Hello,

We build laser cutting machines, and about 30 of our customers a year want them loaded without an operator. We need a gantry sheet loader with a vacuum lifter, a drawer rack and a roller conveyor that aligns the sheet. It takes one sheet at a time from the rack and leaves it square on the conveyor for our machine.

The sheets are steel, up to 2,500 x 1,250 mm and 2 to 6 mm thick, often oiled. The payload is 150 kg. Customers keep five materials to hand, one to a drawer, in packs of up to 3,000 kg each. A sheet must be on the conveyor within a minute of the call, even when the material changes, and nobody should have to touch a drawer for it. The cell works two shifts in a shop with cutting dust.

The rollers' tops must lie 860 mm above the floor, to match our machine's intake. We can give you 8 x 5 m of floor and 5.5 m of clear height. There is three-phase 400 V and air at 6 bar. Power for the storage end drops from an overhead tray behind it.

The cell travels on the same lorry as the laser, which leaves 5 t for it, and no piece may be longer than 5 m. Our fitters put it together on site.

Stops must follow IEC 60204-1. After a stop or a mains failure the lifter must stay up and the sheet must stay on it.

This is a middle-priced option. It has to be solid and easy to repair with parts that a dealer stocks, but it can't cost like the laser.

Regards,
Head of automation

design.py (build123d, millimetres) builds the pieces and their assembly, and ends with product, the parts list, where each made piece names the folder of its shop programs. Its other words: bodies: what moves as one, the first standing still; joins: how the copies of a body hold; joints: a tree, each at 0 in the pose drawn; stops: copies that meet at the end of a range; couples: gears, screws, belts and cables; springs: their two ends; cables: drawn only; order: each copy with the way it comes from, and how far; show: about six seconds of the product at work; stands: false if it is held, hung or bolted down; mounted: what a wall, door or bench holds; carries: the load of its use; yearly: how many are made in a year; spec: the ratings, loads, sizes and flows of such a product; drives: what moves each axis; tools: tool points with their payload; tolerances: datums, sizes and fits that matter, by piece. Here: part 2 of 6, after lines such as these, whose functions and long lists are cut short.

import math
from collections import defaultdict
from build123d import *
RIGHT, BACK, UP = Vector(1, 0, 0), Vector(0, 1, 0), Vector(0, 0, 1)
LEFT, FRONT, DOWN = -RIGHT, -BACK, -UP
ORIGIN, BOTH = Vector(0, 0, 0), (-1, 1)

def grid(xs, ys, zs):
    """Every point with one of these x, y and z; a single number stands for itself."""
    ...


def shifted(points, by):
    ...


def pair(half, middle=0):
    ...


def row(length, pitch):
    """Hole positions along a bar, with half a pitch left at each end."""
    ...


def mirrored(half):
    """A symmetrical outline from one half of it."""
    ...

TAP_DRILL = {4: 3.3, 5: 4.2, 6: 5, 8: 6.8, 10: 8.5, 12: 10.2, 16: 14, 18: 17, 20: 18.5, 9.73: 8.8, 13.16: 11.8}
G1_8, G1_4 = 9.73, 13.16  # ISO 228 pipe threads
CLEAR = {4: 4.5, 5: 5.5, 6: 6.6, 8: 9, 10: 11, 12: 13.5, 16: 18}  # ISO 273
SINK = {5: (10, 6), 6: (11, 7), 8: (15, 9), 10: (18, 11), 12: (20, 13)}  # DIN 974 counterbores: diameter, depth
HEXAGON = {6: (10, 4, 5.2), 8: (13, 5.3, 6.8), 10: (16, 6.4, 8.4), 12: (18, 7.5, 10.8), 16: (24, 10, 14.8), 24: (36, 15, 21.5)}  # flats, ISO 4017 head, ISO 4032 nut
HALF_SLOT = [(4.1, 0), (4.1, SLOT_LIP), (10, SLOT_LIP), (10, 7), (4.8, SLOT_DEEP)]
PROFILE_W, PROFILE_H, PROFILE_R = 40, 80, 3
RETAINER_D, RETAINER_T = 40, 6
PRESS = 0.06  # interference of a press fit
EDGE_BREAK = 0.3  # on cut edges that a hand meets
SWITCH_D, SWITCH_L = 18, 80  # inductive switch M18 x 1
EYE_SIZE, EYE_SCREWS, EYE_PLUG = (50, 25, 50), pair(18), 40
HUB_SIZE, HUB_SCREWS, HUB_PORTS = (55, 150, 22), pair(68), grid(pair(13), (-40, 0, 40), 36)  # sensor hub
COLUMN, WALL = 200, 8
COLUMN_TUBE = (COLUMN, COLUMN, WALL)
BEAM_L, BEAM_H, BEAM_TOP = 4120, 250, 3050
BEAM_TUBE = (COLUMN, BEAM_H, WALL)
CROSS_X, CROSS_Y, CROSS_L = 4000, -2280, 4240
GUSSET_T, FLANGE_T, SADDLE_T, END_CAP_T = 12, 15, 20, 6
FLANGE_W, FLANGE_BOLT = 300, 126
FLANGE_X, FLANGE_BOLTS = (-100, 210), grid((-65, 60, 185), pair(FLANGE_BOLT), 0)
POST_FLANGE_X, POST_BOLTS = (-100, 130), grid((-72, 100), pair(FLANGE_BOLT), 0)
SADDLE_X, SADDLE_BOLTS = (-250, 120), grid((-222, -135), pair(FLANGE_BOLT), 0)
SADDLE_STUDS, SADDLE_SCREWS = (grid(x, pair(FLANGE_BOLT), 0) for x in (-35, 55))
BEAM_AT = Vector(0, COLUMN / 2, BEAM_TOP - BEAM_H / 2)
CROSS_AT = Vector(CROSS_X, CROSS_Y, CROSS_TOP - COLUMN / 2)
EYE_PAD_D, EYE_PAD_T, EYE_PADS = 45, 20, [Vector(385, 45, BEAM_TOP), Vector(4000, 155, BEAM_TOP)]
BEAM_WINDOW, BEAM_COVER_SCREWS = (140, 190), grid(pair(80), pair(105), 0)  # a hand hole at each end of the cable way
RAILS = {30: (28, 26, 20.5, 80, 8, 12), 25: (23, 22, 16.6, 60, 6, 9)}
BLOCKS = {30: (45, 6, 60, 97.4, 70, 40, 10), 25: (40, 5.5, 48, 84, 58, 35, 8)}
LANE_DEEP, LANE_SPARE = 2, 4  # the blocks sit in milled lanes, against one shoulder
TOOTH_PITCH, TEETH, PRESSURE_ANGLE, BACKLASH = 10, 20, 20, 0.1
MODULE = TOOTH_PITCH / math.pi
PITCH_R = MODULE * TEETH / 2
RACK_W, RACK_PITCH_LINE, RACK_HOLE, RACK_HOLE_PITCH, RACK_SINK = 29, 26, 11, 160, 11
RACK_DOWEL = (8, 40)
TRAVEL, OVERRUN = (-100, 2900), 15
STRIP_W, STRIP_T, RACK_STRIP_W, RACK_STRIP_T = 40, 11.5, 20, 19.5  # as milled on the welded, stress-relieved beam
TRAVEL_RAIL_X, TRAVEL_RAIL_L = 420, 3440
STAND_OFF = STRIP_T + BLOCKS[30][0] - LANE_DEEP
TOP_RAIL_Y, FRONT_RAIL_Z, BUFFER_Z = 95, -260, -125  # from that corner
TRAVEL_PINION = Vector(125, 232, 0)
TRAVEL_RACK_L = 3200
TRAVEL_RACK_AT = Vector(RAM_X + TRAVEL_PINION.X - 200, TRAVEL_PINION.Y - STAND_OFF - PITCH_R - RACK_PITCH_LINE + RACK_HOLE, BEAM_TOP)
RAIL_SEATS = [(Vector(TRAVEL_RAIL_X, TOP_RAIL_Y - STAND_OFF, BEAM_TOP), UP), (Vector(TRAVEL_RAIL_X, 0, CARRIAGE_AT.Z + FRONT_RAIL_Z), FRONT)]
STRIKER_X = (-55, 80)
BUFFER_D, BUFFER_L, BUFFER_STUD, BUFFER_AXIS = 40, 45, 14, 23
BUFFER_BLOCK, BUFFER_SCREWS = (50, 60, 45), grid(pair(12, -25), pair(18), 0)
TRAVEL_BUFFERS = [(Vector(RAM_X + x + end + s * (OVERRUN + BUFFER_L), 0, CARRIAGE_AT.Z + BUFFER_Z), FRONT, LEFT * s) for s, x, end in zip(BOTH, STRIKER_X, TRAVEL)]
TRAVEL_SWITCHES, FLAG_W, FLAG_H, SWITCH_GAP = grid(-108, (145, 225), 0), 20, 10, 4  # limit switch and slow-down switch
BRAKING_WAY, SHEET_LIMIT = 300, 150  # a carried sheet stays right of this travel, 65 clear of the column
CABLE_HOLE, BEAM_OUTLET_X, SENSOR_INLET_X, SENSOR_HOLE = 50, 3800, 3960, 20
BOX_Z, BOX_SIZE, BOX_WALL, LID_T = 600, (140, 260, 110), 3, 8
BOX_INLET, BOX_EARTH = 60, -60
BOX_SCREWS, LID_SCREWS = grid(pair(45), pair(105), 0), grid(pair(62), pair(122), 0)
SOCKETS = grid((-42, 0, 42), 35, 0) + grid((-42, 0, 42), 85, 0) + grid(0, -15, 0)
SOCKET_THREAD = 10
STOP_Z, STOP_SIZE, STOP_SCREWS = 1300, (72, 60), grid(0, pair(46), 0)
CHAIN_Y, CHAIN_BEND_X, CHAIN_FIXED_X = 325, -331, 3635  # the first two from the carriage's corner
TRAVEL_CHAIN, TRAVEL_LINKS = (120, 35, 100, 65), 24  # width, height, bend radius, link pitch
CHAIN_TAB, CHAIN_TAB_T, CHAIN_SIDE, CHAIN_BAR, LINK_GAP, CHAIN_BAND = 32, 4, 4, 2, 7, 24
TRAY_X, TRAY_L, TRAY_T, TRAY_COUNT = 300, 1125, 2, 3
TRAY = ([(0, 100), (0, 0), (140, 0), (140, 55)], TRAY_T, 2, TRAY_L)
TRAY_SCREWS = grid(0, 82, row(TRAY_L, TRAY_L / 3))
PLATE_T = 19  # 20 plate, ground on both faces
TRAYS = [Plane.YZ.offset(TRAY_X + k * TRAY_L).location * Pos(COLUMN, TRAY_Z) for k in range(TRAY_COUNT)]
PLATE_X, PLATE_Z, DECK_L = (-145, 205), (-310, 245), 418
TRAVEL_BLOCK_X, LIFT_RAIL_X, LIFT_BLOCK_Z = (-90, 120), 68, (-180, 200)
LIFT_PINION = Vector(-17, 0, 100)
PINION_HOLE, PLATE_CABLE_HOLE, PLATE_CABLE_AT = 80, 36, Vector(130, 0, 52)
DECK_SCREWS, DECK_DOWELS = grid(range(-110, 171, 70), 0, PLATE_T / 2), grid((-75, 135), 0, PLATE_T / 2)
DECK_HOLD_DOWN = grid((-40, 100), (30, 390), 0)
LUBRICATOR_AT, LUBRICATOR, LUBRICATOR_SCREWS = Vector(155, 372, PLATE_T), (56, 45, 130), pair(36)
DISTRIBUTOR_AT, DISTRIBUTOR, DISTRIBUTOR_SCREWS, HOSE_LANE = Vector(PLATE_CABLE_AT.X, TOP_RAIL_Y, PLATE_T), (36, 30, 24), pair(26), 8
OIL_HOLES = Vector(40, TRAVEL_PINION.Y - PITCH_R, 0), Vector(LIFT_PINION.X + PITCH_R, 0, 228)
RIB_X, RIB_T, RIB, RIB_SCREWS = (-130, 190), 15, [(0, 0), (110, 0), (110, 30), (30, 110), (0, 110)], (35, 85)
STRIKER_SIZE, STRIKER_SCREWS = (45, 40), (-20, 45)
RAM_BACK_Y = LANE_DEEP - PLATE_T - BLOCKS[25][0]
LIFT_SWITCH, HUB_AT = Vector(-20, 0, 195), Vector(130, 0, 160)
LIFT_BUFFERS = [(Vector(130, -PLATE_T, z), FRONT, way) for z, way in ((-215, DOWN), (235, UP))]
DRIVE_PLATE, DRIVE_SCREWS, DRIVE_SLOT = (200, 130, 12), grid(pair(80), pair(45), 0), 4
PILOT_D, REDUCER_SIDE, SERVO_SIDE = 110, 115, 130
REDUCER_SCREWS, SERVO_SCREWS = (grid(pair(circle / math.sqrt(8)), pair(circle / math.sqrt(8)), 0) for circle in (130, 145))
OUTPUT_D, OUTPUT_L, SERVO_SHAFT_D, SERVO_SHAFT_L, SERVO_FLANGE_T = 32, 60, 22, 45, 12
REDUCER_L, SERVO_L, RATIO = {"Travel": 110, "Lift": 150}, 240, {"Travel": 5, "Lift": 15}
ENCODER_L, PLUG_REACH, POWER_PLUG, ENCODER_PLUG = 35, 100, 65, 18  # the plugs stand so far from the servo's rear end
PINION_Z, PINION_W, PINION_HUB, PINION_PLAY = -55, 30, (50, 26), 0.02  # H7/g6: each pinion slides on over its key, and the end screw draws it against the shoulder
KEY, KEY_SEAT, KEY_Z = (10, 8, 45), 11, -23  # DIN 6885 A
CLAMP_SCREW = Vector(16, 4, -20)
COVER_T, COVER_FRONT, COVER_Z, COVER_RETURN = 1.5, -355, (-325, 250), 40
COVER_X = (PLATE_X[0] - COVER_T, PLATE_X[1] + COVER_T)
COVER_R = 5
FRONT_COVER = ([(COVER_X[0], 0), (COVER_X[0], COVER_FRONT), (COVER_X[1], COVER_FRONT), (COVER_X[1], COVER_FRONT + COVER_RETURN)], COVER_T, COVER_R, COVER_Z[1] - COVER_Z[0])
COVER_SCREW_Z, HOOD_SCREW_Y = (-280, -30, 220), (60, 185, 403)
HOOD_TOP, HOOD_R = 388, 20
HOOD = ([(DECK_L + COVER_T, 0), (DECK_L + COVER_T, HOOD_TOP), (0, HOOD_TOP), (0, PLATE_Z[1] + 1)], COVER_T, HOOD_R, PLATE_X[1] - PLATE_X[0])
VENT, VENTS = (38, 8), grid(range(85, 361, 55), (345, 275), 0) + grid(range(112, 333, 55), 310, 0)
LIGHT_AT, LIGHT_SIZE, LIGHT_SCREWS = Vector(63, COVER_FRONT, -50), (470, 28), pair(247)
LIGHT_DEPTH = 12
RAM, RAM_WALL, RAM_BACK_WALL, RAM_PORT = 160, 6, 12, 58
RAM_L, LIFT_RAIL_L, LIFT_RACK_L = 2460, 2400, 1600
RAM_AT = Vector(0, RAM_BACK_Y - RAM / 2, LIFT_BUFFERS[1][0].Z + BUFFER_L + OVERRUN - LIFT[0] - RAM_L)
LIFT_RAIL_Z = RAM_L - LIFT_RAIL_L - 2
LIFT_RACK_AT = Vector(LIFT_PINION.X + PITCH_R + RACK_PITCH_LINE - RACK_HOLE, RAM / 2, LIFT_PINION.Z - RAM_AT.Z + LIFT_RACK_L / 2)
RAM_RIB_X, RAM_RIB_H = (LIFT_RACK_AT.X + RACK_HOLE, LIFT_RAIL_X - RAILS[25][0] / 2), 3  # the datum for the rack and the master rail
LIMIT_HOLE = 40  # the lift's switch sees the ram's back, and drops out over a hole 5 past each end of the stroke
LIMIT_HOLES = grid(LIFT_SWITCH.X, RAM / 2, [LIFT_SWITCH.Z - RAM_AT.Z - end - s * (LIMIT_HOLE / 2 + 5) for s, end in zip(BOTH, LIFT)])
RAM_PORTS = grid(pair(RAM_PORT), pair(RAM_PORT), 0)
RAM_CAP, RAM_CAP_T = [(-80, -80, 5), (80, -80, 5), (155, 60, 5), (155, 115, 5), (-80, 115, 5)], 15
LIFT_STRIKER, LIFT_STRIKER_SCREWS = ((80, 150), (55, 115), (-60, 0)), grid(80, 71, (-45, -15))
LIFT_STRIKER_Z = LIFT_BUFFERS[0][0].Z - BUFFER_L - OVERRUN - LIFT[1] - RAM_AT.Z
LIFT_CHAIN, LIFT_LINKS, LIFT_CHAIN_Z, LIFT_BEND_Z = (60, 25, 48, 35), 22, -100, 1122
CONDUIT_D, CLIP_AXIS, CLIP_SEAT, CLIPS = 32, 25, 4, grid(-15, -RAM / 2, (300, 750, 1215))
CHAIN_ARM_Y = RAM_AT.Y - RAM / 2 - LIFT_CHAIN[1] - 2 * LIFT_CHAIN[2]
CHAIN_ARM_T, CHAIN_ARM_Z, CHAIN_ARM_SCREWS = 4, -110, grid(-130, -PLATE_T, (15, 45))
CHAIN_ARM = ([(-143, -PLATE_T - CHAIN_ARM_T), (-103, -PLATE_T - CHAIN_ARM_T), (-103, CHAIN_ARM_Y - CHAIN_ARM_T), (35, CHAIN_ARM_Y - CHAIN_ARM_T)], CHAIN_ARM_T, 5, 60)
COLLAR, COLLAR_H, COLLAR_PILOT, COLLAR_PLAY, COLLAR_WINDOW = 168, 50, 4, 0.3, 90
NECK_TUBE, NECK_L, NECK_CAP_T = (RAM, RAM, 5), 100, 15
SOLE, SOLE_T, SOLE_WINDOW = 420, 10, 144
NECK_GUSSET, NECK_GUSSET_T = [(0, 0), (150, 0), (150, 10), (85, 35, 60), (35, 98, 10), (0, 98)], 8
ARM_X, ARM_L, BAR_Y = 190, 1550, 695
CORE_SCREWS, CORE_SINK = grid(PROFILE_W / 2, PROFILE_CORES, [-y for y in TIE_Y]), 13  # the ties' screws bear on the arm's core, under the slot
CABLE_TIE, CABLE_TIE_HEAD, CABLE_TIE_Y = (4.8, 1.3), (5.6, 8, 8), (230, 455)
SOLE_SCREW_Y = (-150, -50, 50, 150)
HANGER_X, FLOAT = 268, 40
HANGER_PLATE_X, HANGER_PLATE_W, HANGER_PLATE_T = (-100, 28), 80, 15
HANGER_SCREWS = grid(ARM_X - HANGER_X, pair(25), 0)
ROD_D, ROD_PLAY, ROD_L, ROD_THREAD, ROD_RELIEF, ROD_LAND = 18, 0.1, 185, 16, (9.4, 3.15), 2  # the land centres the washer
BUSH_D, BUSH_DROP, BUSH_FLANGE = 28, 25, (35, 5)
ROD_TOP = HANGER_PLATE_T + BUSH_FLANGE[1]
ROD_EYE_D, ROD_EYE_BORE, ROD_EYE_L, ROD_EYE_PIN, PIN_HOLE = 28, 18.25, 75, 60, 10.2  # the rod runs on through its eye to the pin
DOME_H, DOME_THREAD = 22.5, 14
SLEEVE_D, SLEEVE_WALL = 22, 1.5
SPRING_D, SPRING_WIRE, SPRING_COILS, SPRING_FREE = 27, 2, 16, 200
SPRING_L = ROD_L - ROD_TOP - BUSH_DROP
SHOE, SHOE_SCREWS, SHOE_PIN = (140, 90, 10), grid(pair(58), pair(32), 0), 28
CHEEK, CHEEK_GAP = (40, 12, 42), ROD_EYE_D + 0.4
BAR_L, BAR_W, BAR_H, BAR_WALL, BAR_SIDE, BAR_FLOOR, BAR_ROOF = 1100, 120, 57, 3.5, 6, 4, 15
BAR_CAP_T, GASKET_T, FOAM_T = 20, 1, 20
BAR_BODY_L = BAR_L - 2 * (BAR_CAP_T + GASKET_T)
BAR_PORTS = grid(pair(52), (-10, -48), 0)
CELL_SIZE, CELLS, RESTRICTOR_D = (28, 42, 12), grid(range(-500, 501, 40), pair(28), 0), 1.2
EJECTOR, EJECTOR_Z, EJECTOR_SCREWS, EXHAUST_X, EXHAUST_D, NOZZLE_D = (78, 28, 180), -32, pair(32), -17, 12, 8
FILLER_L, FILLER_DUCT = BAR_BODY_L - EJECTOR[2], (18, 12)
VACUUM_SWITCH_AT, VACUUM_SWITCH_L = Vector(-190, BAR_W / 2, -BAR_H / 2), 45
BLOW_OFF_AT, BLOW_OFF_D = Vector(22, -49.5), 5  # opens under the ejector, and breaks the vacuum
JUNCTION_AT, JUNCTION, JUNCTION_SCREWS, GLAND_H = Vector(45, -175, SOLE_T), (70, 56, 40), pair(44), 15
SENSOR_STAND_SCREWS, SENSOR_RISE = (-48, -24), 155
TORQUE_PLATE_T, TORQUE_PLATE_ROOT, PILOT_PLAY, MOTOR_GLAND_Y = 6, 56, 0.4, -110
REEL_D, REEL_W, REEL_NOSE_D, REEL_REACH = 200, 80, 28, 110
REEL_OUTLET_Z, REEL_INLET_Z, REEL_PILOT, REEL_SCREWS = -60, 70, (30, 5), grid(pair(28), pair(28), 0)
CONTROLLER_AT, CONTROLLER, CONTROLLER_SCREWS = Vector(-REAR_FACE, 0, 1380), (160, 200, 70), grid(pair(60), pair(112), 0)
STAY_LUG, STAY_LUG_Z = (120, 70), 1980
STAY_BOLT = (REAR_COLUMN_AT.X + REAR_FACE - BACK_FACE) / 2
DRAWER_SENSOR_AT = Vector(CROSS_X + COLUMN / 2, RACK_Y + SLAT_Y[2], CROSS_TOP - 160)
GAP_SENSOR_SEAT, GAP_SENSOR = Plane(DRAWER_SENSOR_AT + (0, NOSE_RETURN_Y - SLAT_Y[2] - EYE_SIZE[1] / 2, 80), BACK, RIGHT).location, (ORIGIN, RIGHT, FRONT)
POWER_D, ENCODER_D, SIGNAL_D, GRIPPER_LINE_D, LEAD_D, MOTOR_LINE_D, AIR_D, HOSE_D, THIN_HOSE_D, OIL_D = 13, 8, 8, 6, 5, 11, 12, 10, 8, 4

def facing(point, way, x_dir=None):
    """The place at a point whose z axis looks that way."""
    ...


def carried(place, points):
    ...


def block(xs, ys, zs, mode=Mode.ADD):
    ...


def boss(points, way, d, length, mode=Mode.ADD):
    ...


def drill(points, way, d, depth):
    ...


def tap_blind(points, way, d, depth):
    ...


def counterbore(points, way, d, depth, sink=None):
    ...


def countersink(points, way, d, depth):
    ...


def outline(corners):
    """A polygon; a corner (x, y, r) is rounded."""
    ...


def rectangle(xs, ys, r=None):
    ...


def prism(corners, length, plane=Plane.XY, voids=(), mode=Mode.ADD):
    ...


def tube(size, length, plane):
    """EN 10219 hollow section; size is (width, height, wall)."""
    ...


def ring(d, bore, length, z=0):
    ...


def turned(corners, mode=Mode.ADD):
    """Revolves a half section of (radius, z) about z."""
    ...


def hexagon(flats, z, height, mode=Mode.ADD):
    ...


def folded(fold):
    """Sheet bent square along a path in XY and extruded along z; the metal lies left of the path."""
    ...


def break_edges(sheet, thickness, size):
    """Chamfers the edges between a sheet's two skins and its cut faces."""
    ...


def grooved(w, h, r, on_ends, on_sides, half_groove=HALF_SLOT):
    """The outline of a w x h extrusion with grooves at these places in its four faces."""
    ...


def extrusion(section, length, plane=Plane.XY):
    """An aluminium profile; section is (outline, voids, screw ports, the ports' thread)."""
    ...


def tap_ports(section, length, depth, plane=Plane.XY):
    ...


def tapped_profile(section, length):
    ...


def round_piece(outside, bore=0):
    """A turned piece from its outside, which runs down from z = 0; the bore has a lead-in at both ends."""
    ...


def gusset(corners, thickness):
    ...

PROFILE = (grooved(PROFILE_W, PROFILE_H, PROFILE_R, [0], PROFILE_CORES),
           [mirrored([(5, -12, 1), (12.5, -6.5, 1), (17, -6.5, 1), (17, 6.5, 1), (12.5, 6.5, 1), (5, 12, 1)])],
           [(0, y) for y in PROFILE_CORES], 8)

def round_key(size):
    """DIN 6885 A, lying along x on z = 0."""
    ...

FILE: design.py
def make_cable_reel():
    """A closed housing on z = 0; the cable runs out toward -x, and the fixed lead comes in from +x."""
    r = REEL_D / 2
    with BuildPart() as reel:
        turned([(0, 0), (r, 0, 12), (r, REEL_W - 8, 12), (r / 2, REEL_W - 8), (r / 2, REEL_W, 4), (0, REEL_W)])
        boss([ORIGIN], DOWN, REEL_PILOT[0] - PILOT_PLAY, REEL_PILOT[1])
        chamfer(reel.edges().sort_by(Axis.Z)[0], 1)
        for y, way in ((REEL_OUTLET_Z, LEFT), (REEL_INLET_Z, RIGHT)):
            boss([(0, y, REEL_W / 2)], way, REEL_NOSE_D, REEL_REACH)
        drill(REEL_SCREWS, UP, 8, 14)
    return reel.part


def make_drawer_controller():
    width, height, depth = CONTROLLER
    with BuildPart() as box:
        prism(rectangle(pair(width / 2), pair(height / 2), 8), depth)
        prism(rectangle(pair(width / 2), pair(height / 2 + 24), 8), BOX_WALL)
        drill(CONTROLLER_SCREWS, UP, CLEAR[6], BOX_WALL)
        drill([ORIGIN], UP, CABLE_HOLE + 4.5, BOX_WALL)  # rear cable entry, over the grommet
    return box.part


def make_stay_lug():
    length, width = STAY_LUG
    with BuildPart() as lug:
        prism([(0, -width / 2), (length, -width / 2, 20), (length, width / 2, 20), (0, width / 2)], FLANGE_T)
        drill([RIGHT * STAY_BOLT], UP, CLEAR[16], FLANGE_T)
    return lug.part


def flange(xs, bolts, thickness=FLANGE_T):
    prism(rectangle(xs, pair(FLANGE_W / 2), 5), thickness)
    drill(bolts, UP, CLEAR[16], thickness)


def make_column_flange(edge_break=EDGE_BREAK):
    with BuildPart() as plate:
        flange(FLANGE_X, FLANGE_BOLTS)
        drill([ORIGIN], UP, CABLE_HOLE + 20, FLANGE_T)
        break_edges(plate, FLANGE_T, edge_break)
    return plate.part


def make_post_flange():
    with BuildPart() as plate:
        flange(POST_FLANGE_X, POST_BOLTS)
    return plate.part


def make_beam_flange(edge_break=EDGE_BREAK):
    with BuildPart() as plate:
        flange(SADDLE_X, SADDLE_BOLTS + SADDLE_STUDS + SADDLE_SCREWS)
        break_edges(plate, FLANGE_T, edge_break)
    return plate.part


def make_saddle(edge_break=EDGE_BREAK):
    with BuildPart() as plate:
        flange(SADDLE_X, SADDLE_BOLTS, SADDLE_T)
        drill(SADDLE_STUDS + SADDLE_SCREWS, UP, 16, SADDLE_T)
        break_edges(plate, SADDLE_T, edge_break)
    return plate.part


def make_crossbeam():
    with BuildPart() as beam:
        tube(COLUMN_TUBE, CROSS_L - 2 * END_CAP_T, Plane.ZX.offset(END_CAP_T))
        drill(shifted(grid(0, EYE_SCREWS, 0), DRAWER_SENSOR_AT - CROSS_AT), LEFT, 5, WALL)
        drill(shifted(carried(GAP_SENSOR_SEAT, grid(SENSOR_STAND_SCREWS, 0, 0)), -CROSS_AT), LEFT, 8, WALL)
        drill([(0, CROSS_L / 2, -COLUMN / 2)], UP, CLEAR[8], WALL)  # vent
    return beam.part


def end_cap(height):
    with BuildPart() as cap:
        prism(rectangle(pair(COLUMN / 2), pair(height / 2), 2 * WALL), END_CAP_T)
    return cap.part


def make_crossbeam_cap():
    return end_cap(COLUMN)


def make_beam_cap():
    with BuildPart() as cap:
        add(end_cap(BEAM_H))
        prism(rectangle(pair(BEAM_WINDOW[0] / 2), pair(BEAM_WINDOW[1] / 2), 20), END_CAP_T, mode=Mode.SUBTRACT)
        drill(BEAM_COVER_SCREWS, UP, 6, END_CAP_T)
    return cap.part


def make_beam_cover():
    with BuildPart() as cover:
        add(end_cap(BEAM_H))
        countersink(shifted(BEAM_COVER_SCREWS, UP * END_CAP_T), DOWN, 6, END_CAP_T)
    return cover.part


def make_main_beam():
    with BuildPart() as beam:
        tube(BEAM_TUBE, BEAM_L - 4 * END_CAP_T, Plane.YZ.offset(2 * END_CAP_T))
        for seat, way in RAIL_SEATS:
            drill(shifted(grid(row(TRAVEL_RAIL_L, RAILS[30][3]), 0, 0), seat - BEAM_AT), -way, 8, WALL)
        drill(shifted(grid(row(TRAVEL_RACK_L, RACK_HOLE_PITCH), 0, 0), TRAVEL_RACK_AT - BEAM_AT), DOWN, 8, WALL)
        drill([p - BEAM_AT for seat in TRAVEL_BUFFERS for p in carried(facing(*seat), BUFFER_SCREWS)], BACK, 8, WALL)
        drill([p - BEAM_AT for tray in TRAYS for p in carried(tray, TRAY_SCREWS)], FRONT, 6, WALL)
        drill(shifted(EYE_PADS, -BEAM_AT), DOWN, CLEAR[16], WALL)
        drill([(COLUMN / 2, 0, -BEAM_H / 2)], UP, CABLE_HOLE, WALL)
        drill([(BEAM_OUTLET_X, COLUMN / 2, 0)], FRONT, CABLE_HOLE, WALL)
        drill([(SENSOR_INLET_X, COLUMN / 2, 0)], FRONT, SENSOR_HOLE, WALL)
    return beam.part


def strip(length, width, thickness, pitch):
    with BuildPart() as bar:
        block((0, length), pair(width / 2), (0, thickness))
        drill(grid(row(length, pitch), 0, 0), UP, 8, thickness)
    return bar.part


def make_rail_strip():
    return strip(TRAVEL_RAIL_L, STRIP_W, STRIP_T, RAILS[30][3])


def make_rack_strip():
    return strip(TRAVEL_RACK_L, RACK_STRIP_W, RACK_STRIP_T, RACK_HOLE_PITCH)


def flag(length):
    with BuildPart() as bar:
        prism(rectangle((0, length), pair(FLAG_W / 2), 3), FLAG_H)
    return bar.part


def make_switch_flag():
    return flag(BRAKING_WAY)


def make_long_flag():
    return flag(SHEET_LIMIT + BRAKING_WAY - TRAVEL[0])


def make_eye_pad():
    with BuildPart() as pad:
        ring(EYE_PAD_D, 16, EYE_PAD_T)
    return pad.part


def make_eye_bolt():
    with BuildPart() as eye:  # DIN 580 M16
        turned([(0, -27), (8, -27), (8, 0), (17.5, 0), (17.5, 6), (12, 12), (0, 12)])
        with Locations(facing((0, 0, 32), FRONT)):
            Torus(24.5, 7)
    return eye.part


def rail_section(size, play=0):
    width, height, waist = RAILS[size][:3]
    w, n = width / 2 + play, waist / 2 + play
    return mirrored([(w, 0), (w, 0.45 * height), (n, 0.58 * height), (n, 0.68 * height), (w, 0.8 * height), (w, height + play)])


def profile_rail(size, length):
    _, height, _, pitch, screw, sink = RAILS[size]
    with BuildPart() as rail:
        prism(rail_section(size), length, Plane.YZ)
        holes = grid(row(length, pitch), 0, height)
        counterbore(holes, DOWN, screw, height, sink)
        drill(holes, DOWN, screw + 1, height)
    return rail.part


def block_holes(size):
    return grid(pair(BLOCKS[size][5] / 2), pair(BLOCKS[size][5] / 2), BLOCKS[size][0])


def rail_block(size):
    top, gap, width, length, steel, _, deep = BLOCKS[size]
    with BuildPart() as runner:
        block(pair(steel / 2), pair(width / 2), (gap, top))
        block(pair(length / 2), pair(width / 2 - 1), (gap, top - 2))  # end caps and wipers
        prism(rail_section(size, 0.05), length, Plane.YZ.offset(-length / 2), mode=Mode.SUBTRACT)
        drill(block_holes(size), DOWN, RAILS[size][4], deep)
    return runner.part


def make_travel_rail():
    return profile_rail(30, TRAVEL_RAIL_L)


def make_travel_block():
    return rail_block(30)


def gear_rack(length):
    """Along x, seated on z = 0, with its holes on y = 0 and its teeth toward +y."""
    line, slope = RACK_PITCH_LINE - RACK_HOLE, math.tan(math.radians(PRESSURE_ANGLE))
    flank = [(TOOTH_PITCH / 4 - rise * slope, line + rise) for rise in (-1.25 * MODULE, MODULE)]
    teeth = [(x - u, y) for x in row(length, TOOTH_PITCH) for u, y in mirrored(flank)]
    with BuildPart() as rack:
        prism([(length, flank[0][1]), (length, -RACK_HOLE), (0, -RACK_HOLE), (0, flank[0][1]), *teeth], RACK_W)
        counterbore(grid(row(length, RACK_HOLE_PITCH), 0, RACK_W), DOWN, 8, RACK_W, RACK_SINK)
    return rack.part


def make_travel_rack():
    return gear_rack(TRAVEL_RACK_L)


def make_buffer_holder():
    length, width, height = BUFFER_BLOCK
    with BuildPart() as holder:
        block((-length, 0), pair(width / 2), (0, height))
        counterbore(shifted(BUFFER_SCREWS, UP * height), DOWN, 8, height)
        tap_blind([(0, 0, BUFFER_AXIS)], LEFT, 8, BUFFER_STUD + 2)
    return holder.part


def make_buffer():
    with BuildPart() as buffer:
        turned([(0, -BUFFER_STUD), (4, -BUFFER_STUD), (4, 0), (BUFFER_D / 2, 0), (BUFFER_D / 2, BUFFER_L, 8), (0, BUFFER_L)])
    return buffer.part


def chain_screws(chain):
    return grid(CHAIN_TAB / 2, pair(chain[0] / 2 - 2 * CHAIN_SIDE), 0)


def make_chain_tray(edge_break=EDGE_BREAK):
    with BuildPart() as tray:
        folded(TRAY)
        drill(TRAY_SCREWS, RIGHT, CLEAR[6], TRAY_T)
        drill([(CHAIN_Y - STAND_OFF - COLUMN + p.Y, 0, (CHAIN_FIXED_X - TRAY_X) % TRAY_L - p.X) for p in chain_screws(TRAVEL_CHAIN)], BACK, CLEAR[6], TRAY_T)
        break_edges(tray, TRAY_T, edge_break)
    return tray.part


def link_sections(width, height, plane):
    """Sections through a link's cross bars and through the knuckles between two links."""
    with BuildSketch() as link:
        Rectangle(width, height)
        Rectangle(width - 2 * CHAIN_SIDE, height - 2 * CHAIN_BAR, mode=Mode.SUBTRACT)
    with BuildSketch() as knuckles:
        with GridLocations(width - CHAIN_SIDE, 1, 2, 1):
            Rectangle(CHAIN_SIDE, height / 2)
    return plane * link.sketch, plane * knuckles.sketch


def chain_strand(width, height, pitch, count, plane):
    link, knuckles = link_sections(width, height, plane)
    extrude([Pos(plane.z_dir * (pitch * k + LINK_GAP)) * link.face() for k in range(count)], pitch - LINK_GAP, dir=plane.z_dir)
    extrude(knuckles, pitch * count, dir=plane.z_dir)


def chain_end(chain, count):
    """An energy chain's end bracket, with the links that always stay straight."""
    width, height, _, pitch = chain
    with BuildPart() as end:
        chain_strand(width, height, pitch, count, Plane((CHAIN_TAB, 0, height / 2), BACK, RIGHT))
        block((0, CHAIN_TAB + 2 * LINK_GAP), pair(width / 2), (0, CHAIN_TAB_T))
        drill(chain_screws(chain), UP, CLEAR[6], CHAIN_TAB_T)
    return end.part


def chain_loop(chain, counts):
    width, height, radius, pitch = chain
    width, height = width - 2 * CHAIN_SIDE - 0.4, height - 2 * CHAIN_BAR - 0.2
    step = 180 / round(math.pi * radius / pitch)
    with BuildPart() as loop:
        link, knuckles = link_sections(width, height, Plane((0, 0, radius), BACK, RIGHT))
        revolve(knuckles, Axis.Y, 180)
        for angle in row(180, step):
            revolve(Rot(0, angle - 0.45 * step, 0) * link, Axis.Y, 0.9 * step)
        for z, count in zip(pair(radius), counts):
            chain_strand(width, height, pitch, count, Plane((0, 0, z), FRONT, LEFT))
    return loop.part


def make_travel_chain_head():
    return chain_end(TRAVEL_CHAIN, 1)


def make_travel_chain_tail():
    return chain_end(TRAVEL_CHAIN, TRAVEL_LINKS + 1)


def make_travel_chain_loop():
    return chain_loop(TRAVEL_CHAIN, (TRAVEL_LINKS + 1, 1))


def grommet(hole, wall=WALL):
    with BuildPart() as rubber:
        ring(hole, hole - 3, wall, -wall)
        for z in (0, -wall - 2):
            ring(hole + 4, hole - 3, 2, z)
    return rubber.part


def make_large_grommet():
    return grommet(CABLE_HOLE)


def make_small_grommet():
    return grommet(SENSOR_HOLE)


def make_connector_box():
    w, h, depth = BOX_SIZE
    with BuildPart() as box:
        prism(rectangle(pair(w / 2), pair(h / 2), 8), depth)
        prism(rectangle(pair(w / 2 - BOX_WALL), pair(h / 2 - BOX_WALL), 5), depth, Plane.XY.offset(BOX_WALL), mode=Mode.SUBTRACT)
        boss(LID_SCREWS, UP, 14, depth)
        drill(shifted(LID_SCREWS, UP * depth), DOWN, 6, 12)
        drill(BOX_SCREWS, UP, CLEAR[6], BOX_WALL)
        drill([(0, BOX_INLET, 0)], UP, CABLE_HOLE + 10, BOX_WALL)
        drill([(0, BOX_EARTH, 0)], UP, SENSOR_HOLE, BOX_WALL)
    return box.part


def make_connector_panel():
    with BuildPart() as panel:
        prism(rectangle(pair(BOX_SIZE[0] / 2), pair(BOX_SIZE[1] / 2), 8), LID_T)
        drill(LID_SCREWS, UP, CLEAR[6], LID_T)
        drill(SOCKETS, UP, 20, LID_T)  # M20 x 1.5, EN 60423
    return panel.part


def round_socket(d):
    """Each kind of circuit has a size of its own, so that no plug fits another's socket."""
    with BuildPart() as socket:
        boss([ORIGIN], DOWN, 20, SOCKET_THREAD)
        hexagon(25, 0, 5)
        ring(d, d - 4, 18, 5)
        block(pair(1), (d / 2 - 3.5, d / 2 - 1.5), (5, 23))  # key
    return socket.part


def make_panel_socket():
    return round_socket(23)


def make_encoder_socket():
    return round_socket(17)


def make_stop_socket():
    return round_socket(16)


def make_signal_socket():
    return round_socket(12)


def make_drawer_socket():
    return round_socket(22)


def make_air_inlet():
    with BuildPart() as inlet:
        hexagon(25, 0, 5)
        ring(20, 12, 30, -SOCKET_THREAD)
    return inlet.part


def make_emergency_stop_box():
    side, depth = STOP_SIZE
    with BuildPart() as box:
        prism(rectangle(pair(side / 2), pair(side / 2), 6), depth)
        prism(rectangle(pair(15), pair(side / 2 + 20), 6), BOX_WALL)
        drill(STOP_SCREWS, UP, CLEAR[8], BOX_WALL)
        drill([(0, 0, depth)], DOWN, 22, 20)
        turned(rectangle((7, SENSOR_HOLE / 2 + 3), (0, 2.5)), Mode.SUBTRACT)  # rear cable entry
    return box.part


def make_emergency_stop_button():
    with BuildPart() as button:
        turned([(0, -15), (11, -15), (11, 15), (20, 15), (20, 30, 8), (0, 30)])
    return button.part


# ---- Carriage
DRIVE_SEATS = {"Travel": facing(TRAVEL_PINION + UP * PLATE_T, UP, BACK), "Lift": facing(LIFT_PINION, BACK, LEFT)}
TOP_BLOCKS = [Pos(x, TOP_RAIL_Y, LANE_DEEP - BLOCKS[30][0]) for x in TRAVEL_BLOCK_X]
FRONT_BLOCKS = [facing(p, FRONT, RIGHT) for p in grid(TRAVEL_BLOCK_X, BLOCKS[30][0] - LANE_DEEP, FRONT_RAIL_Z)]
LIFT_BLOCKS = [facing(p, BACK, UP) for p in grid(pair(LIFT_RAIL_X), RAM_BACK_Y, LIFT_BLOCK_Z)]
TOP_LANE = (TOP_RAIL_Y - BLOCKS[30][2] / 2, TOP_RAIL_Y + BLOCKS[30][2] / 2 + LANE_SPARE)
FRONT_LANE = (FRONT_RAIL_Z + BLOCKS[30][2] / 2, PLATE_Z[0] - LANE_SPARE)
LIFT_LANES = [(s * (LIFT_RAIL_X - BLOCKS[25][2] / 2), s * (LIFT_RAIL_X + BLOCKS[25][2] / 2 + LANE_SPARE)) for s in BOTH]
MOVING_CHAIN_END = facing((PLATE_X[0] + CHAIN_TAB, CHAIN_Y, PLATE_T), UP, LEFT)


def block_screws(places, size, lift):
    """Points over the blocks' holes, so far from the face that has the lanes."""
    return [p for place in places for p in carried(place, shifted(block_holes(size), UP * (lift - LANE_DEEP)))]


def make_carriage_plate():
    with BuildPart() as plate:
        block(PLATE_X, (-PLATE_T, 0), PLATE_Z)
        block(PLATE_X, (-LANE_DEEP, 0), FRONT_LANE, Mode.SUBTRACT)
        for lane in LIFT_LANES:
            block(lane, (-PLATE_T, LANE_DEEP - PLATE_T), PLATE_Z, Mode.SUBTRACT)
        drill([LIFT_PINION], FRONT, PINION_HOLE, PLATE_T)
        drill([PLATE_CABLE_AT], FRONT, PLATE_CABLE_HOLE, PLATE_T)
        counterbore(block_screws(FRONT_BLOCKS, 30, PLATE_T) + grid(RIB_X, -PLATE_T, [PLATE_T + z for z in RIB_SCREWS]), BACK, 8, PLATE_T)
        counterbore(shifted(DECK_SCREWS + grid(STRIKER_SCREWS, 0, BUFFER_Z), FRONT * PLATE_T), BACK, 10, PLATE_T)
        counterbore(block_screws(LIFT_BLOCKS, 25, PLATE_T), FRONT, 6, PLATE_T)
        drill(DECK_DOWELS, FRONT, 6, PLATE_T)
        drill(carried(DRIVE_SEATS["Lift"], DRIVE_SCREWS), FRONT, 10, PLATE_T)
        drill([p for seat in LIFT_BUFFERS for p in carried(facing(*seat), BUFFER_SCREWS)] + shifted(CHAIN_ARM_SCREWS, UP * CHAIN_ARM_Z), BACK, 8, PLATE_T)
        drill(shifted(grid(0, 0, HUB_SCREWS), HUB_AT), FRONT, 5, PLATE_T)
        drill([OIL_HOLES[1]], FRONT, CLEAR[6], PLATE_T)
        drill([LIFT_SWITCH], FRONT, SWITCH_D, PLATE_T)
        for x, way in zip(PLATE_X, (RIGHT, LEFT)):
            tap_blind(grid(x, -PLATE_T / 2, COVER_SCREW_Z), way, 5, 10)
    return plate.part


def make_plate_grommet():
    return grommet(PLATE_CABLE_HOLE, PLATE_T)


def make_carriage_deck():
    with BuildPart() as deck:
        block(PLATE_X, (0, DECK_L), (0, PLATE_T))
        block(PLATE_X, TOP_LANE, (0, LANE_DEEP), Mode.SUBTRACT)
        drill([TRAVEL_PINION], UP, PINION_HOLE, PLATE_T)
        counterbore(block_screws(TOP_BLOCKS, 30, PLATE_T), DOWN, 8, PLATE_T)
        counterbore(grid(RIB_X, RIB_SCREWS, 0), UP, 8, PLATE_T, SINK[8][1] + LANE_DEEP)
        drill(carried(DRIVE_SEATS["Travel"], DRIVE_SCREWS), DOWN, 10, PLATE_T)
        drill(carried(MOVING_CHAIN_END, chain_screws(TRAVEL_CHAIN)), DOWN, 6, PLATE_T)
        drill(TRAVEL_SWITCHES, UP, SWITCH_D, PLATE_T)
        tap_blind(DECK_SCREWS, BACK, 10, 20)
        drill(DECK_DOWELS, BACK, 6, 16)
        drill([*DECK_HOLD_DOWN, OIL_HOLES[0]], UP, CLEAR[6], PLATE_T)
        drill(shifted(grid(LUBRICATOR_SCREWS, 0, 0), LUBRICATOR_AT) + shifted(grid(DISTRIBUTOR_SCREWS, 0, 0), DISTRIBUTOR_AT), DOWN, 6, PLATE_T)
        for x, way in zip(PLATE_X, (RIGHT, LEFT)):
            tap_blind(grid(x, HOOD_SCREW_Y, PLATE_T / 2), way, 5, 10)
    return deck.part


def make_carriage_rib():
    with BuildPart() as rib:
        add(gusset(RIB, RIB_T))
        tap_blind(grid(0, RIB_SCREWS, 0), RIGHT, 8, 20)
        tap_blind(grid(RIB_SCREWS, 0, 0), BACK, 8, 20)
    return rib.part


def make_travel_striker():
    depth, height = STRIKER_SIZE
    with BuildPart() as striker:
        block(STRIKER_X, (0, depth), pair(height / 2))
        tap_blind(grid(STRIKER_SCREWS, 0, 0), BACK, 10, 20)
    return striker.part

def make_drive_plate():
    length, width, thickness = DRIVE_PLATE
    with BuildPart() as plate:
        with BuildSketch():
            RectangleRounded(length, width, 6)
            Circle(PILOT_D / 2, mode=Mode.SUBTRACT)
            with Locations(*DRIVE_SCREWS):
                SlotCenterToCenter(DRIVE_SLOT, CLEAR[10], mode=Mode.SUBTRACT)  # sets the mesh
        extrude(amount=thickness)
        countersink(REDUCER_SCREWS, UP, 8, thickness)
    return plate.part


def reducer_housing(length):
    with BuildPart() as housing:
        prism(rectangle(pair(REDUCER_SIDE / 2), pair(REDUCER_SIDE / 2), 10), 20)
        boss([(0, 0, -10)], UP, PILOT_D - 0.04, length)
        prism(rectangle(pair(SERVO_SIDE / 2), pair(SERVO_SIDE / 2), 12), 45, Plane.XY.offset(length - 45))
        drill([(0, 0, -10)], UP, 45.1, length + 10)
        drill([(0, 0, 10)], UP, 85.1, length - 70)  # the planet carriers' room
        drill([(0, 0, length)], DOWN, PILOT_D, 6)
        drill([CLAMP_SCREW + UP * length], BACK, SINK[5][0], SERVO_SIDE / 2)  # for the clamp's key
        drill(REDUCER_SCREWS, UP, 8, 16)
        drill(shifted(SERVO_SCREWS, UP * length), DOWN, 8, 16)
    return housing.part


def reducer_output(length):
    with BuildPart() as shaft:
        r, shoulder = (OUTPUT_D - PINION_PLAY) / 2, PINION_Z + PINION_W + PINION_HUB[1] - DRIVE_PLATE[2]
        turned([(0, -OUTPUT_L), (r - 1, -OUTPUT_L), (r, 1 - OUTPUT_L), (r, shoulder), (22.5, shoulder),
                (22.5, 10.05), (42.5, 10.05), (42.5, length - 60.05), (0, length - 60.05)])
        with Locations(facing((KEY_SEAT, 0, KEY_Z - DRIVE_PLATE[2]), RIGHT, UP)):
            add(make_parallel_key(), mode=Mode.SUBTRACT)
        drill([(0, 0, -OUTPUT_L)], UP, 8, 24)
    return shaft.part


def make_travel_reducer():
    return reducer_housing(REDUCER_L["Travel"])


def make_lift_reducer():
    return reducer_housing(REDUCER_L["Lift"])


def make_travel_reducer_output():
    return reducer_output(REDUCER_L["Travel"])


def make_lift_reducer_output():
    return reducer_output(REDUCER_L["Lift"])


def reducer_input():
    """The sun gear's clamping hub, below the servo's face."""
    with BuildPart() as hub:
        boss([(0, 0, -10)], DOWN, 45, 49.9)
        drill([ORIGIN], DOWN, SERVO_SHAFT_D, SERVO_SHAFT_L + 2)
        block((0, 45), pair(0.75), (0, -30), Mode.SUBTRACT)
        drill([CLAMP_SCREW], BACK, 9, 25)
        drill([CLAMP_SCREW], FRONT, CLEAR[5], CLAMP_SCREW.Y)
        drill([CLAMP_SCREW], FRONT, 5, 25)
    return hub.part


def make_travel_reducer_input():
    return reducer_input()


def make_lift_reducer_input():
    return reducer_input()


def servo_case():
    half, flat = SERVO_SIDE / 2, 26
    with BuildPart() as case:
        prism(rectangle(pair(half), pair(half), 12), SERVO_FLANGE_T)
        prism(mirrored([(flat, -half), (half, -flat), (half, flat), (flat, half)]), SERVO_L - ENCODER_L)
        boss([(0, 0, -5)], UP, PILOT_D - 0.04, SERVO_L + 5)  # pilot and encoder cap
        boss([(0, 0, SERVO_L - POWER_PLUG)], BACK, 28, PLUG_REACH)
        boss([(0, 0, SERVO_L - ENCODER_PLUG)], BACK, 22, PLUG_REACH)
        drill([(0, 0, -5)], UP, SERVO_SHAFT_D + 0.1, SERVO_L - 10)
        drill([(0, 0, 25)], UP, 71, 110)
        drill(SERVO_SCREWS, UP, CLEAR[8], SERVO_FLANGE_T)
    return case.part


def servo_rotor():
    with BuildPart() as rotor:
        boss([(0, 0, -SERVO_SHAFT_L)], UP, SERVO_SHAFT_D, SERVO_SHAFT_L + SERVO_L - 20)
        boss([(0, 0, 25.1)], UP, 70, 109.8)
    return rotor.part


def make_travel_servo():
    return servo_case()


def make_lift_servo():
    return servo_case()


def make_travel_servo_rotor():
    return servo_rotor()


def make_lift_servo_rotor():
    return servo_rotor()


def make_parallel_key():
    return round_key(KEY)


def flank_point(radius, tooth, side):
    """A point of the pinion's involute."""
    pressure = math.radians(PRESSURE_ANGLE)
    here = math.acos(min(PITCH_R * math.cos(pressure) / radius, 1))
    half = (TOOTH_PITCH / 2 - BACKLASH) / (2 * PITCH_R) + math.tan(pressure) - pressure - math.tan(here) + here
    return Vector(radius, 0).rotate(Axis.Z, 360 * tooth / TEETH + side * math.degrees(half))


def pinion():
    root, base, tip = PITCH_R - 1.25 * MODULE, PITCH_R * math.cos(math.radians(PRESSURE_ANGLE)), PITCH_R + MODULE
    with BuildPart() as gear:
        with BuildSketch():
            with BuildLine():
                for k in range(TEETH):
                    for side in BOTH:
                        Line(flank_point(root, k, side), flank_point(base, k, side))
                        ThreePointArc(*[flank_point(r, k, side) for r in (base, PITCH_R, tip)])
                    Line(flank_point(tip, k, -1), flank_point(tip, k, 1))
                    Line(flank_point(root, k, 1), flank_point(root, k + 1, -1))
            make_face()
        extrude(amount=PINION_W)
        ring(PINION_HUB[0], OUTPUT_D, PINION_W + PINION_HUB[1])
        block((0, KEY_SEAT + KEY[1] + 0.3), pair(KEY[0] / 2), (0, PINION_W + PINION_HUB[1]), Mode.SUBTRACT)
        drill([ORIGIN], UP, RETAINER_D + 1, RETAINER_T)
    return gear.part


def make_travel_pinion():
    return pinion()


def make_lift_pinion():
    return pinion()


def make_lubricator():
    side, pump, height = LUBRICATOR
    with BuildPart() as lubricator:
        prism(rectangle(pair(side / 2), pair(side / 2), 6), pump)
        turned([(0, 0), (side / 2 - 2, 0), (side / 2 - 2, height, 8), (0, height)])
        prism(rectangle(pair(side / 2 + 16), pair(12), 5), BOX_WALL)
        drill(grid(LUBRICATOR_SCREWS, 0, 0), UP, CLEAR[6], BOX_WALL)
    return lubricator.part


def make_air_distributor():
    width, depth, height = DISTRIBUTOR
    with BuildPart() as distributor:
        prism(rectangle(pair(width / 2), pair(depth / 2), 3), height)
        prism(rectangle(pair(width / 2 + 16), pair(10), 5), BOX_WALL)
        drill(grid(DISTRIBUTOR_SCREWS, 0, 0), UP, CLEAR[6], BOX_WALL)
        drill([UP * height], DOWN, AIR_D, height - 6)
        drill(grid(pair(HOSE_LANE), -depth / 2, height / 2), BACK, THIN_HOSE_D, depth - 10)
    return distributor.part


def make_chain_arm(edge_break=EDGE_BREAK):
    with BuildPart() as arm:
        folded(CHAIN_ARM)
        drill(CHAIN_ARM_SCREWS, FRONT, CLEAR[8], CHAIN_ARM_T)
        drill([(p.Y, CHAIN_ARM_Y, LIFT_CHAIN_Z - CHAIN_ARM_Z + p.X) for p in chain_screws(LIFT_CHAIN)], FRONT, CLEAR[6], CHAIN_ARM_T)
        break_edges(arm, CHAIN_ARM_T, edge_break)
    return arm.part


def make_lift_chain_end():
    return chain_end(LIFT_CHAIN, LIFT_LINKS + 1)


def make_lift_chain_loop():
    return chain_loop(LIFT_CHAIN, (LIFT_LINKS, LIFT_LINKS))


def make_front_cover(edge_break=EDGE_BREAK):
    light = LIGHT_AT + DOWN * COVER_Z[0]
    with BuildPart() as cover:
        folded(FRONT_COVER)
        with BuildSketch(Plane(light, UP, BACK)):
            SlotOverall(*LIGHT_SIZE)
        extrude(amount=COVER_T, mode=Mode.SUBTRACT)
        drill(shifted(grid(0, 0, LIGHT_SCREWS), light), BACK, CLEAR[5], COVER_T)
        drill(grid(COVER_X[0], -PLATE_T / 2, [z - COVER_Z[0] for z in COVER_SCREW_Z]), RIGHT, CLEAR[6], COVER_T)
        break_edges(cover, COVER_T, edge_break)
    return cover.part


def make_front_cover_side(edge_break=EDGE_BREAK):
    with BuildPart() as side:
        prism(rectangle((COVER_FRONT + COVER_RETURN, 0), COVER_Z), COVER_T)
        drill(grid(-PLATE_T / 2, COVER_SCREW_Z, 0), UP, CLEAR[6], COVER_T)
        break_edges(side, COVER_T, edge_break)
    return side.part


def make_front_cover_top(edge_break=EDGE_BREAK):
    (x0, x1), front, ram, chain = PLATE_X, COVER_FRONT + COVER_T, RAM / 2 + 6, LIFT_CHAIN[0] / 2 + 10
    ram_front, buffer = RAM_AT.Y - ram, LIFT_BUFFERS[1][0].X + BUFFER_D / 2 + 5
    with BuildPart() as top:
        prism([(x0, 0), (x0, front, COVER_R), (x1, front, COVER_R), (x1, 0), (buffer, 0), (buffer, -70, 5), (ram, -70, 5), (ram, ram_front, 5), (chain, ram_front, 5),
               (chain, CHAIN_ARM_Y - 4, 5), (-chain, CHAIN_ARM_Y - 4, 5), (-chain, ram_front, 5), (-ram, ram_front, 5), (-ram, 0)], COVER_T)
        break_edges(top, COVER_T, edge_break)
    return top.part


def make_status_light():
    length, width = LIGHT_SIZE
    with BuildPart() as light:
        with BuildSketch():
            SlotOverall(length - 1, width - 1)
        extrude(amount=COVER_T + 1)
        block(pair(length / 2 + 20), pair(width / 2 + 3), (-LIGHT_DEPTH, 0))
        drill(grid(LIGHT_SCREWS, 0, 0), DOWN, 5, LIGHT_DEPTH)
    return light.part


def make_rear_cover(edge_break=EDGE_BREAK):
    with BuildPart() as cover:
        folded(HOOD)
        break_edges(cover, COVER_T, edge_break)
    return cover.part


def hood_side():
    prism([(0, 0), (DECK_L + COVER_T, 0), (DECK_L + COVER_T, HOOD_TOP, HOOD_R + COVER_T), (0, HOOD_TOP, HOOD_R + COVER_T)], COVER_T)
    with BuildSketch() as vents:
        with Locations(*VENTS):
            SlotOverall(*VENT)
    extrude(vents.sketch, COVER_T, mode=Mode.SUBTRACT)
    drill(grid(HOOD_SCREW_Y, PLATE_T / 2, 0), UP, CLEAR[6], COVER_T)


def make_rear_cover_left(edge_break=EDGE_BREAK):
    width, height = TRAVEL_CHAIN[:2]
    with BuildPart() as side:
        hood_side()
        block(pair(width / 2 + 3, CHAIN_Y), (0, PLATE_T + height + 5), (0, COVER_T), Mode.SUBTRACT)
        break_edges(side, COVER_T, edge_break)
    return side.part


def make_rear_cover_right(edge_break=EDGE_BREAK):
    with BuildPart() as side:
        hood_side()
        break_edges(side, COVER_T, edge_break)
    return side.part


# ---- Ram
RAM_INSIDE, RAM_BOSS = RAM / 2 - RAM_WALL, RAM_PORT - 10
RAM_SECTION = ([(x, y + RAM_RIB_H * (y == RAM / 2), *r) for x, y, *r in grooved(RAM, RAM, 1, [], pair(38), [(6, 0), (4, 2)])],
               [mirrored([(RAM_BOSS, -RAM_INSIDE, 3), (RAM_BOSS, -RAM_BOSS, 10), (RAM_INSIDE, -RAM_BOSS, 3), (RAM_INSIDE, RAM_BOSS, 3),
                          (RAM_BOSS, RAM_BOSS, 10), (RAM_BOSS, RAM / 2 - RAM_BACK_WALL, 3)])],
               [(p.X, p.Y) for p in RAM_PORTS], 12)
LIFT_RACK_SEAT = facing(LIFT_RACK_AT, BACK, DOWN)
RACK_DOWEL_AT = LIFT_RACK_AT + DOWN * LIFT_RACK_L / 2
RAM_CHAIN_END = facing((0, -RAM / 2, LIFT_CHAIN_Z - RAM_AT.Z), FRONT, UP)


def make_ram():
    with BuildPart() as ram:
        extrusion(RAM_SECTION, RAM_L)
        for seat in zip(pair(RAM / 2), RAM_RIB_X):  # the back is milled flat on both sides of the rib
            block(seat, (RAM / 2, RAM / 2 + RAM_RIB_H), (0, RAM_L), Mode.SUBTRACT)
        drill(LIMIT_HOLES, FRONT, LIMIT_HOLE, RAM_BACK_WALL)
        drill([RACK_DOWEL_AT], FRONT, RACK_DOWEL[0], RAM_BACK_WALL)
        tap_ports(RAM_SECTION, RAM_L, 30)
        tap_blind(grid(pair(LIFT_RAIL_X), RAM / 2, [LIFT_RAIL_Z + z for z in row(LIFT_RAIL_L, RAILS[25][3])]), FRONT, 6, 14)
        drill(carried(LIFT_RACK_SEAT, grid(row(LIFT_RACK_L, RACK_HOLE_PITCH), 0, 0)), FRONT, 8, RAM_BACK_WALL)
        tap_blind(shifted(LIFT_STRIKER_SCREWS, UP * LIFT_STRIKER_Z), LEFT, 10, 22)
        drill(carried(RAM_CHAIN_END, chain_screws(LIFT_CHAIN)) + CLIPS, BACK, 6, RAM_WALL)
    return ram.part


def make_ram_cap():
    with BuildPart() as cap:
        prism(RAM_CAP, RAM_CAP_T)
        drill(RAM_PORTS, UP, CLEAR[12], RAM_CAP_T)
    return cap.part


def make_lift_striker():
    reach = LIFT_STRIKER[0][1] - RAM / 2
    with BuildPart() as striker:
        block(*LIFT_STRIKER)
        counterbore(shifted(LIFT_STRIKER_SCREWS, RIGHT * reach), LEFT, 10, reach, 18)
    return striker.part


def make_conduit_clip():
    with BuildPart() as clip:
        prism(mirrored([(12, 0), (CONDUIT_D / 2 + 3, 12), (CONDUIT_D / 2 + 3, CLIP_AXIS + 9)]), 20, Plane.XZ.offset(-10))
        drill([(0, -10, CLIP_AXIS)], BACK, CONDUIT_D + 0.5, 20)
        counterbore([UP * CLIP_AXIS], DOWN, 6, CLIP_AXIS, CLIP_AXIS - CLIP_SEAT)
    return clip.part


def make_lift_rail():
    return profile_rail(25, LIFT_RAIL_L)


def make_lift_block():
    return rail_block(25)


def make_lift_rack():
    with BuildPart() as rack:
        add(gear_rack(LIFT_RACK_L))
        drill([RIGHT * LIFT_RACK_L / 2], UP, RACK_DOWEL[0], RACK_W)
    return rack.part


# ---- Ram foot and gripper
def make_ram_collar():
    with BuildPart() as collar:
        prism(rectangle(pair(COLLAR / 2), pair(COLLAR / 2), 3), COLLAR_H + COLLAR_PILOT)
        block(pair(RAM / 2 + COLLAR_PLAY), pair(COLLAR / 2), (COLLAR_H, COLLAR_H + COLLAR_PILOT), Mode.SUBTRACT)
        drill([ORIGIN], UP, COLLAR_WINDOW, COLLAR_H)
        drill(RAM_PORTS, UP, CLEAR[12], COLLAR_H)
    return collar.part


def make_neck_cap():
    with BuildPart() as cap:
        prism(rectangle(pair(RAM / 2), pair(RAM / 2), 2 * NECK_TUBE[2]), NECK_CAP_T)
        drill(RAM_PORTS, UP, CLEAR[12], NECK_CAP_T)
    return cap.part


def make_neck():
    with BuildPart() as neck:
        tube(NECK_TUBE, NECK_L, Plane.XY)
    return neck.part


def make_neck_gusset():
    return gusset(NECK_GUSSET, NECK_GUSSET_T)


def make_sole_plate(edge_break=EDGE_BREAK):
    with BuildPart() as plate:
        prism(rectangle(pair(SOLE / 2), pair(SOLE / 2), 8), SOLE_T, voids=[rectangle(pair(SOLE_WINDOW / 2), pair(SOLE_WINDOW / 2), 6)])
        drill(grid(pair(ARM_X), SOLE_SCREW_Y, 0), UP, CLEAR[8], SOLE_T)
        drill(shifted(grid(JUNCTION_SCREWS, 0, 0), JUNCTION_AT), DOWN, 6, SOLE_T)
        break_edges(plate, SOLE_T, edge_break)
    return plate.part


def make_gripper_arm():
    with BuildPart() as arm:
        extrusion(PROFILE, ARM_L, Plane.XY.offset(-ARM_L / 2))
        counterbore(CORE_SCREWS, LEFT, 8, PROFILE_W, CORE_SINK)
    return arm.part


def make_gripper_tie():
    return tapped_profile(PROFILE, 2 * ARM_X - PROFILE_W)


def make_cable_tie():
    """Round an arm and the two hoses under it."""
    (width, thickness), half, low = CABLE_TIE, PROFILE_W / 2, -PROFILE_H - HOSE_D
    inside = outline([(-half, 0, PROFILE_R), (-half, low, 5), (-3, low, 5), (half, -PROFILE_H, PROFILE_R), (half, 0, PROFILE_R)])
    with BuildPart() as tie:
        with BuildSketch():
            add(inside)
            offset(amount=thickness)
            add(inside, mode=Mode.SUBTRACT)
        extrude(amount=width / 2, both=True)
        with Locations((half + CABLE_TIE_HEAD[0] / 2, -PROFILE_H / 2)):
            Box(*CABLE_TIE_HEAD)
    return tie.part


def make_hanger_plate():
    with BuildPart() as plate:
        prism(rectangle(HANGER_PLATE_X, pair(HANGER_PLATE_W / 2), 6), HANGER_PLATE_T)
        drill([ORIGIN], UP, BUSH_D, HANGER_PLATE_T)
        drill(HANGER_SCREWS, UP, CLEAR[8], HANGER_PLATE_T)
    return plate.part


BUSH_OUTSIDE = [(BUSH_D / 2 - 0.5, 0), ((BUSH_D + PRESS) / 2, -1), ((BUSH_D + PRESS) / 2, -BUSH_DROP - HANGER_PLATE_T),
                (BUSH_FLANGE[0] / 2, -BUSH_DROP - HANGER_PLATE_T), (BUSH_FLANGE[0] / 2, -BUSH_DROP - ROD_TOP)]


def make_hanger_bush():
    with BuildPart() as bush:
        round_piece(BUSH_OUTSIDE, ROD_D)
    return bush.part


def make_hanger_rod():
    (relief, width), r, end = ROD_RELIEF, (ROD_D - ROD_PLAY) / 2, -ROD_L - ROD_EYE_L
    with BuildPart() as rod:
        turned([(0, end), (r - 1, end), (r, end + 1), (r, 0), (6, 0), (6, ROD_THREAD - 1), (5, ROD_THREAD), (0, ROD_THREAD)])
        turned(rectangle((relief / 2, r), (ROD_LAND, ROD_LAND + width)), Mode.SUBTRACT)
        drill([(0, -ROD_D / 2, -ROD_L - ROD_EYE_PIN)], BACK, PIN_HOLE, ROD_D)
    return rod.part


def make_locking_dome_nut():
    flats = HEXAGON[12][0]
    with BuildPart() as nut:
        hexagon(flats, 0, 10)
        turned([(0, 0), (flats / 2 - 0.5, 0), (flats / 2 - 0.5, DOME_H, flats / 2 - 1), (0, DOME_H)])
        drill([ORIGIN], UP, 12, DOME_THREAD)
    return nut.part


ROD_EYE_OUTSIDE = [(ROD_EYE_D / 2 - 0.5, 0), (ROD_EYE_D / 2, -0.5), (ROD_EYE_D / 2, -ROD_EYE_L)]


def make_hanger_eye():
    with BuildPart() as eye:
        round_piece(ROD_EYE_OUTSIDE, ROD_EYE_BORE)
        drill([(0, -ROD_EYE_D / 2, -ROD_EYE_PIN)], BACK, PIN_HOLE, ROD_EYE_D)
    return eye.part


def make_stop_sleeve():
    with BuildPart() as sleeve:
        ring(SLEEVE_D, SLEEVE_D - 2 * SLEEVE_WALL, SPRING_L - FLOAT)
    return sleeve.part


def make_hanger_spring():
    with BuildPart() as spring:
        ring(SPRING_D, SPRING_D - 2 * SPRING_WIRE, SPRING_L)
    return spring.part


def make_hanger_shoe():
    (length, width, thickness), (cheek_l, cheek_t, cheek_h) = SHOE, CHEEK
    with BuildPart() as shoe:
        block(pair(length / 2), pair(width / 2), (0, thickness))
        for y in pair((CHEEK_GAP + cheek_t) / 2):
            block(pair(cheek_l / 2), pair(cheek_t / 2, y), (0, cheek_h))
        drill([(0, -width / 2, SHOE_PIN)], BACK, PIN_HOLE, width)
        drill(SHOE_SCREWS, UP, CLEAR[8], thickness)
    return shoe.part


def bar_section():
    """Outline and room of the vacuum bar, whose top lies on y = 0."""
    half, slot, port = BAR_W / 2, SHOE_SCREWS[-1].Y, BAR_PORTS[-1].X - 6
    inside, floor = half - BAR_SIDE, BAR_FLOOR - BAR_H
    lines = [p for y in (-44, -14) for p in ((half, y - 1.5), (half - 1, y), (half, y + 1.5))]
    t_slot = [(slot + u, -v) for u, v in mirrored(HALF_SLOT)]
    room = [(port, floor, 1), (port, -41, 3), (inside, -41, 1), (inside, -BAR_ROOF - 2, 1), (port, -BAR_ROOF - 2, 1), (port - 2, -BAR_ROOF, 1),
            (slot - 6, -BAR_ROOF, 1), (slot - 13, -8, 1), (slot - 13, -BAR_WALL, 1)]
    return mirrored([(half, -BAR_H, 1), *lines, (half, 0, 4), *t_slot]), [mirrored(room)], [(p.X, p.Y) for p in BAR_PORTS], 5


BAR_SECTION = bar_section()
BAR_END = mirrored([(BAR_W / 2, -BAR_H, 1), (BAR_W / 2, 0, 4)])


def make_vacuum_bar():
    start = Plane.YZ.offset(-BAR_BODY_L / 2)
    with BuildPart() as bar:
        extrusion(BAR_SECTION, BAR_BODY_L, start)
        tap_ports(BAR_SECTION, BAR_BODY_L, 18, start)
        drill(shifted(CELLS, DOWN * BAR_H), UP, RESTRICTOR_D, BAR_FLOOR)
        drill([VACUUM_SWITCH_AT], FRONT, G1_8, BAR_SIDE)
    return bar.part


FILLER = mirrored([(CELLS[-1].Y + u, BAR_FLOOR - BAR_H + v) for u, v in mirrored([(-FILLER_DUCT[0] / 2, 0), (-FILLER_DUCT[0] / 2, FILLER_DUCT[1])])]
                  + [(BAR_PORTS[-1].X - 7.5, BAR_FLOOR - BAR_H), (BAR_PORTS[-1].X - 6.2, BAR_FLOOR - BAR_H + 1.5), (BAR_PORTS[-1].X - 6.2, -BAR_ROOF - 3), (BAR_PORTS[-1].X - 9, -BAR_ROOF - 0.2)])


def make_bar_filler():
    with BuildPart() as filler:  # takes up dead volume
        prism(FILLER, FILLER_L, Plane.YZ)
    return filler.part


def bar_cap():
    prism(BAR_END, BAR_CAP_T)
    counterbore(shifted(BAR_PORTS, UP * BAR_CAP_T), DOWN, 5, BAR_CAP_T)


def make_blind_cap():
    with BuildPart() as cap:
        bar_cap()
    return cap.part


def make_inlet_cap():
    with BuildPart() as cap:
        bar_cap()
        counterbore(grid(EJECTOR_SCREWS, EJECTOR_Z, BAR_CAP_T), DOWN, 5, BAR_CAP_T)
        drill([(EXHAUST_X, EJECTOR_Z, 0)], UP, EXHAUST_D, BAR_CAP_T)
        drill([(0, EJECTOR_Z, 0)], UP, NOZZLE_D, BAR_CAP_T / 2 + 2)
        drill([(0, 0, BAR_CAP_T / 2)], FRONT, TAP_DRILL[G1_4], NOZZLE_D - EJECTOR_Z)
        drill([(0, 0, BAR_CAP_T / 2)], FRONT, G1_4, 10)
        drill([BLOW_OFF_AT], UP, BLOW_OFF_D, BAR_CAP_T / 2)
        drill([(BLOW_OFF_AT.X, 0, BAR_CAP_T / 2)], FRONT, TAP_DRILL[G1_8], 3 - BLOW_OFF_AT.Y)
        drill([(BLOW_OFF_AT.X, 0, BAR_CAP_T / 2)], FRONT, G1_8, 8)
    return cap.part
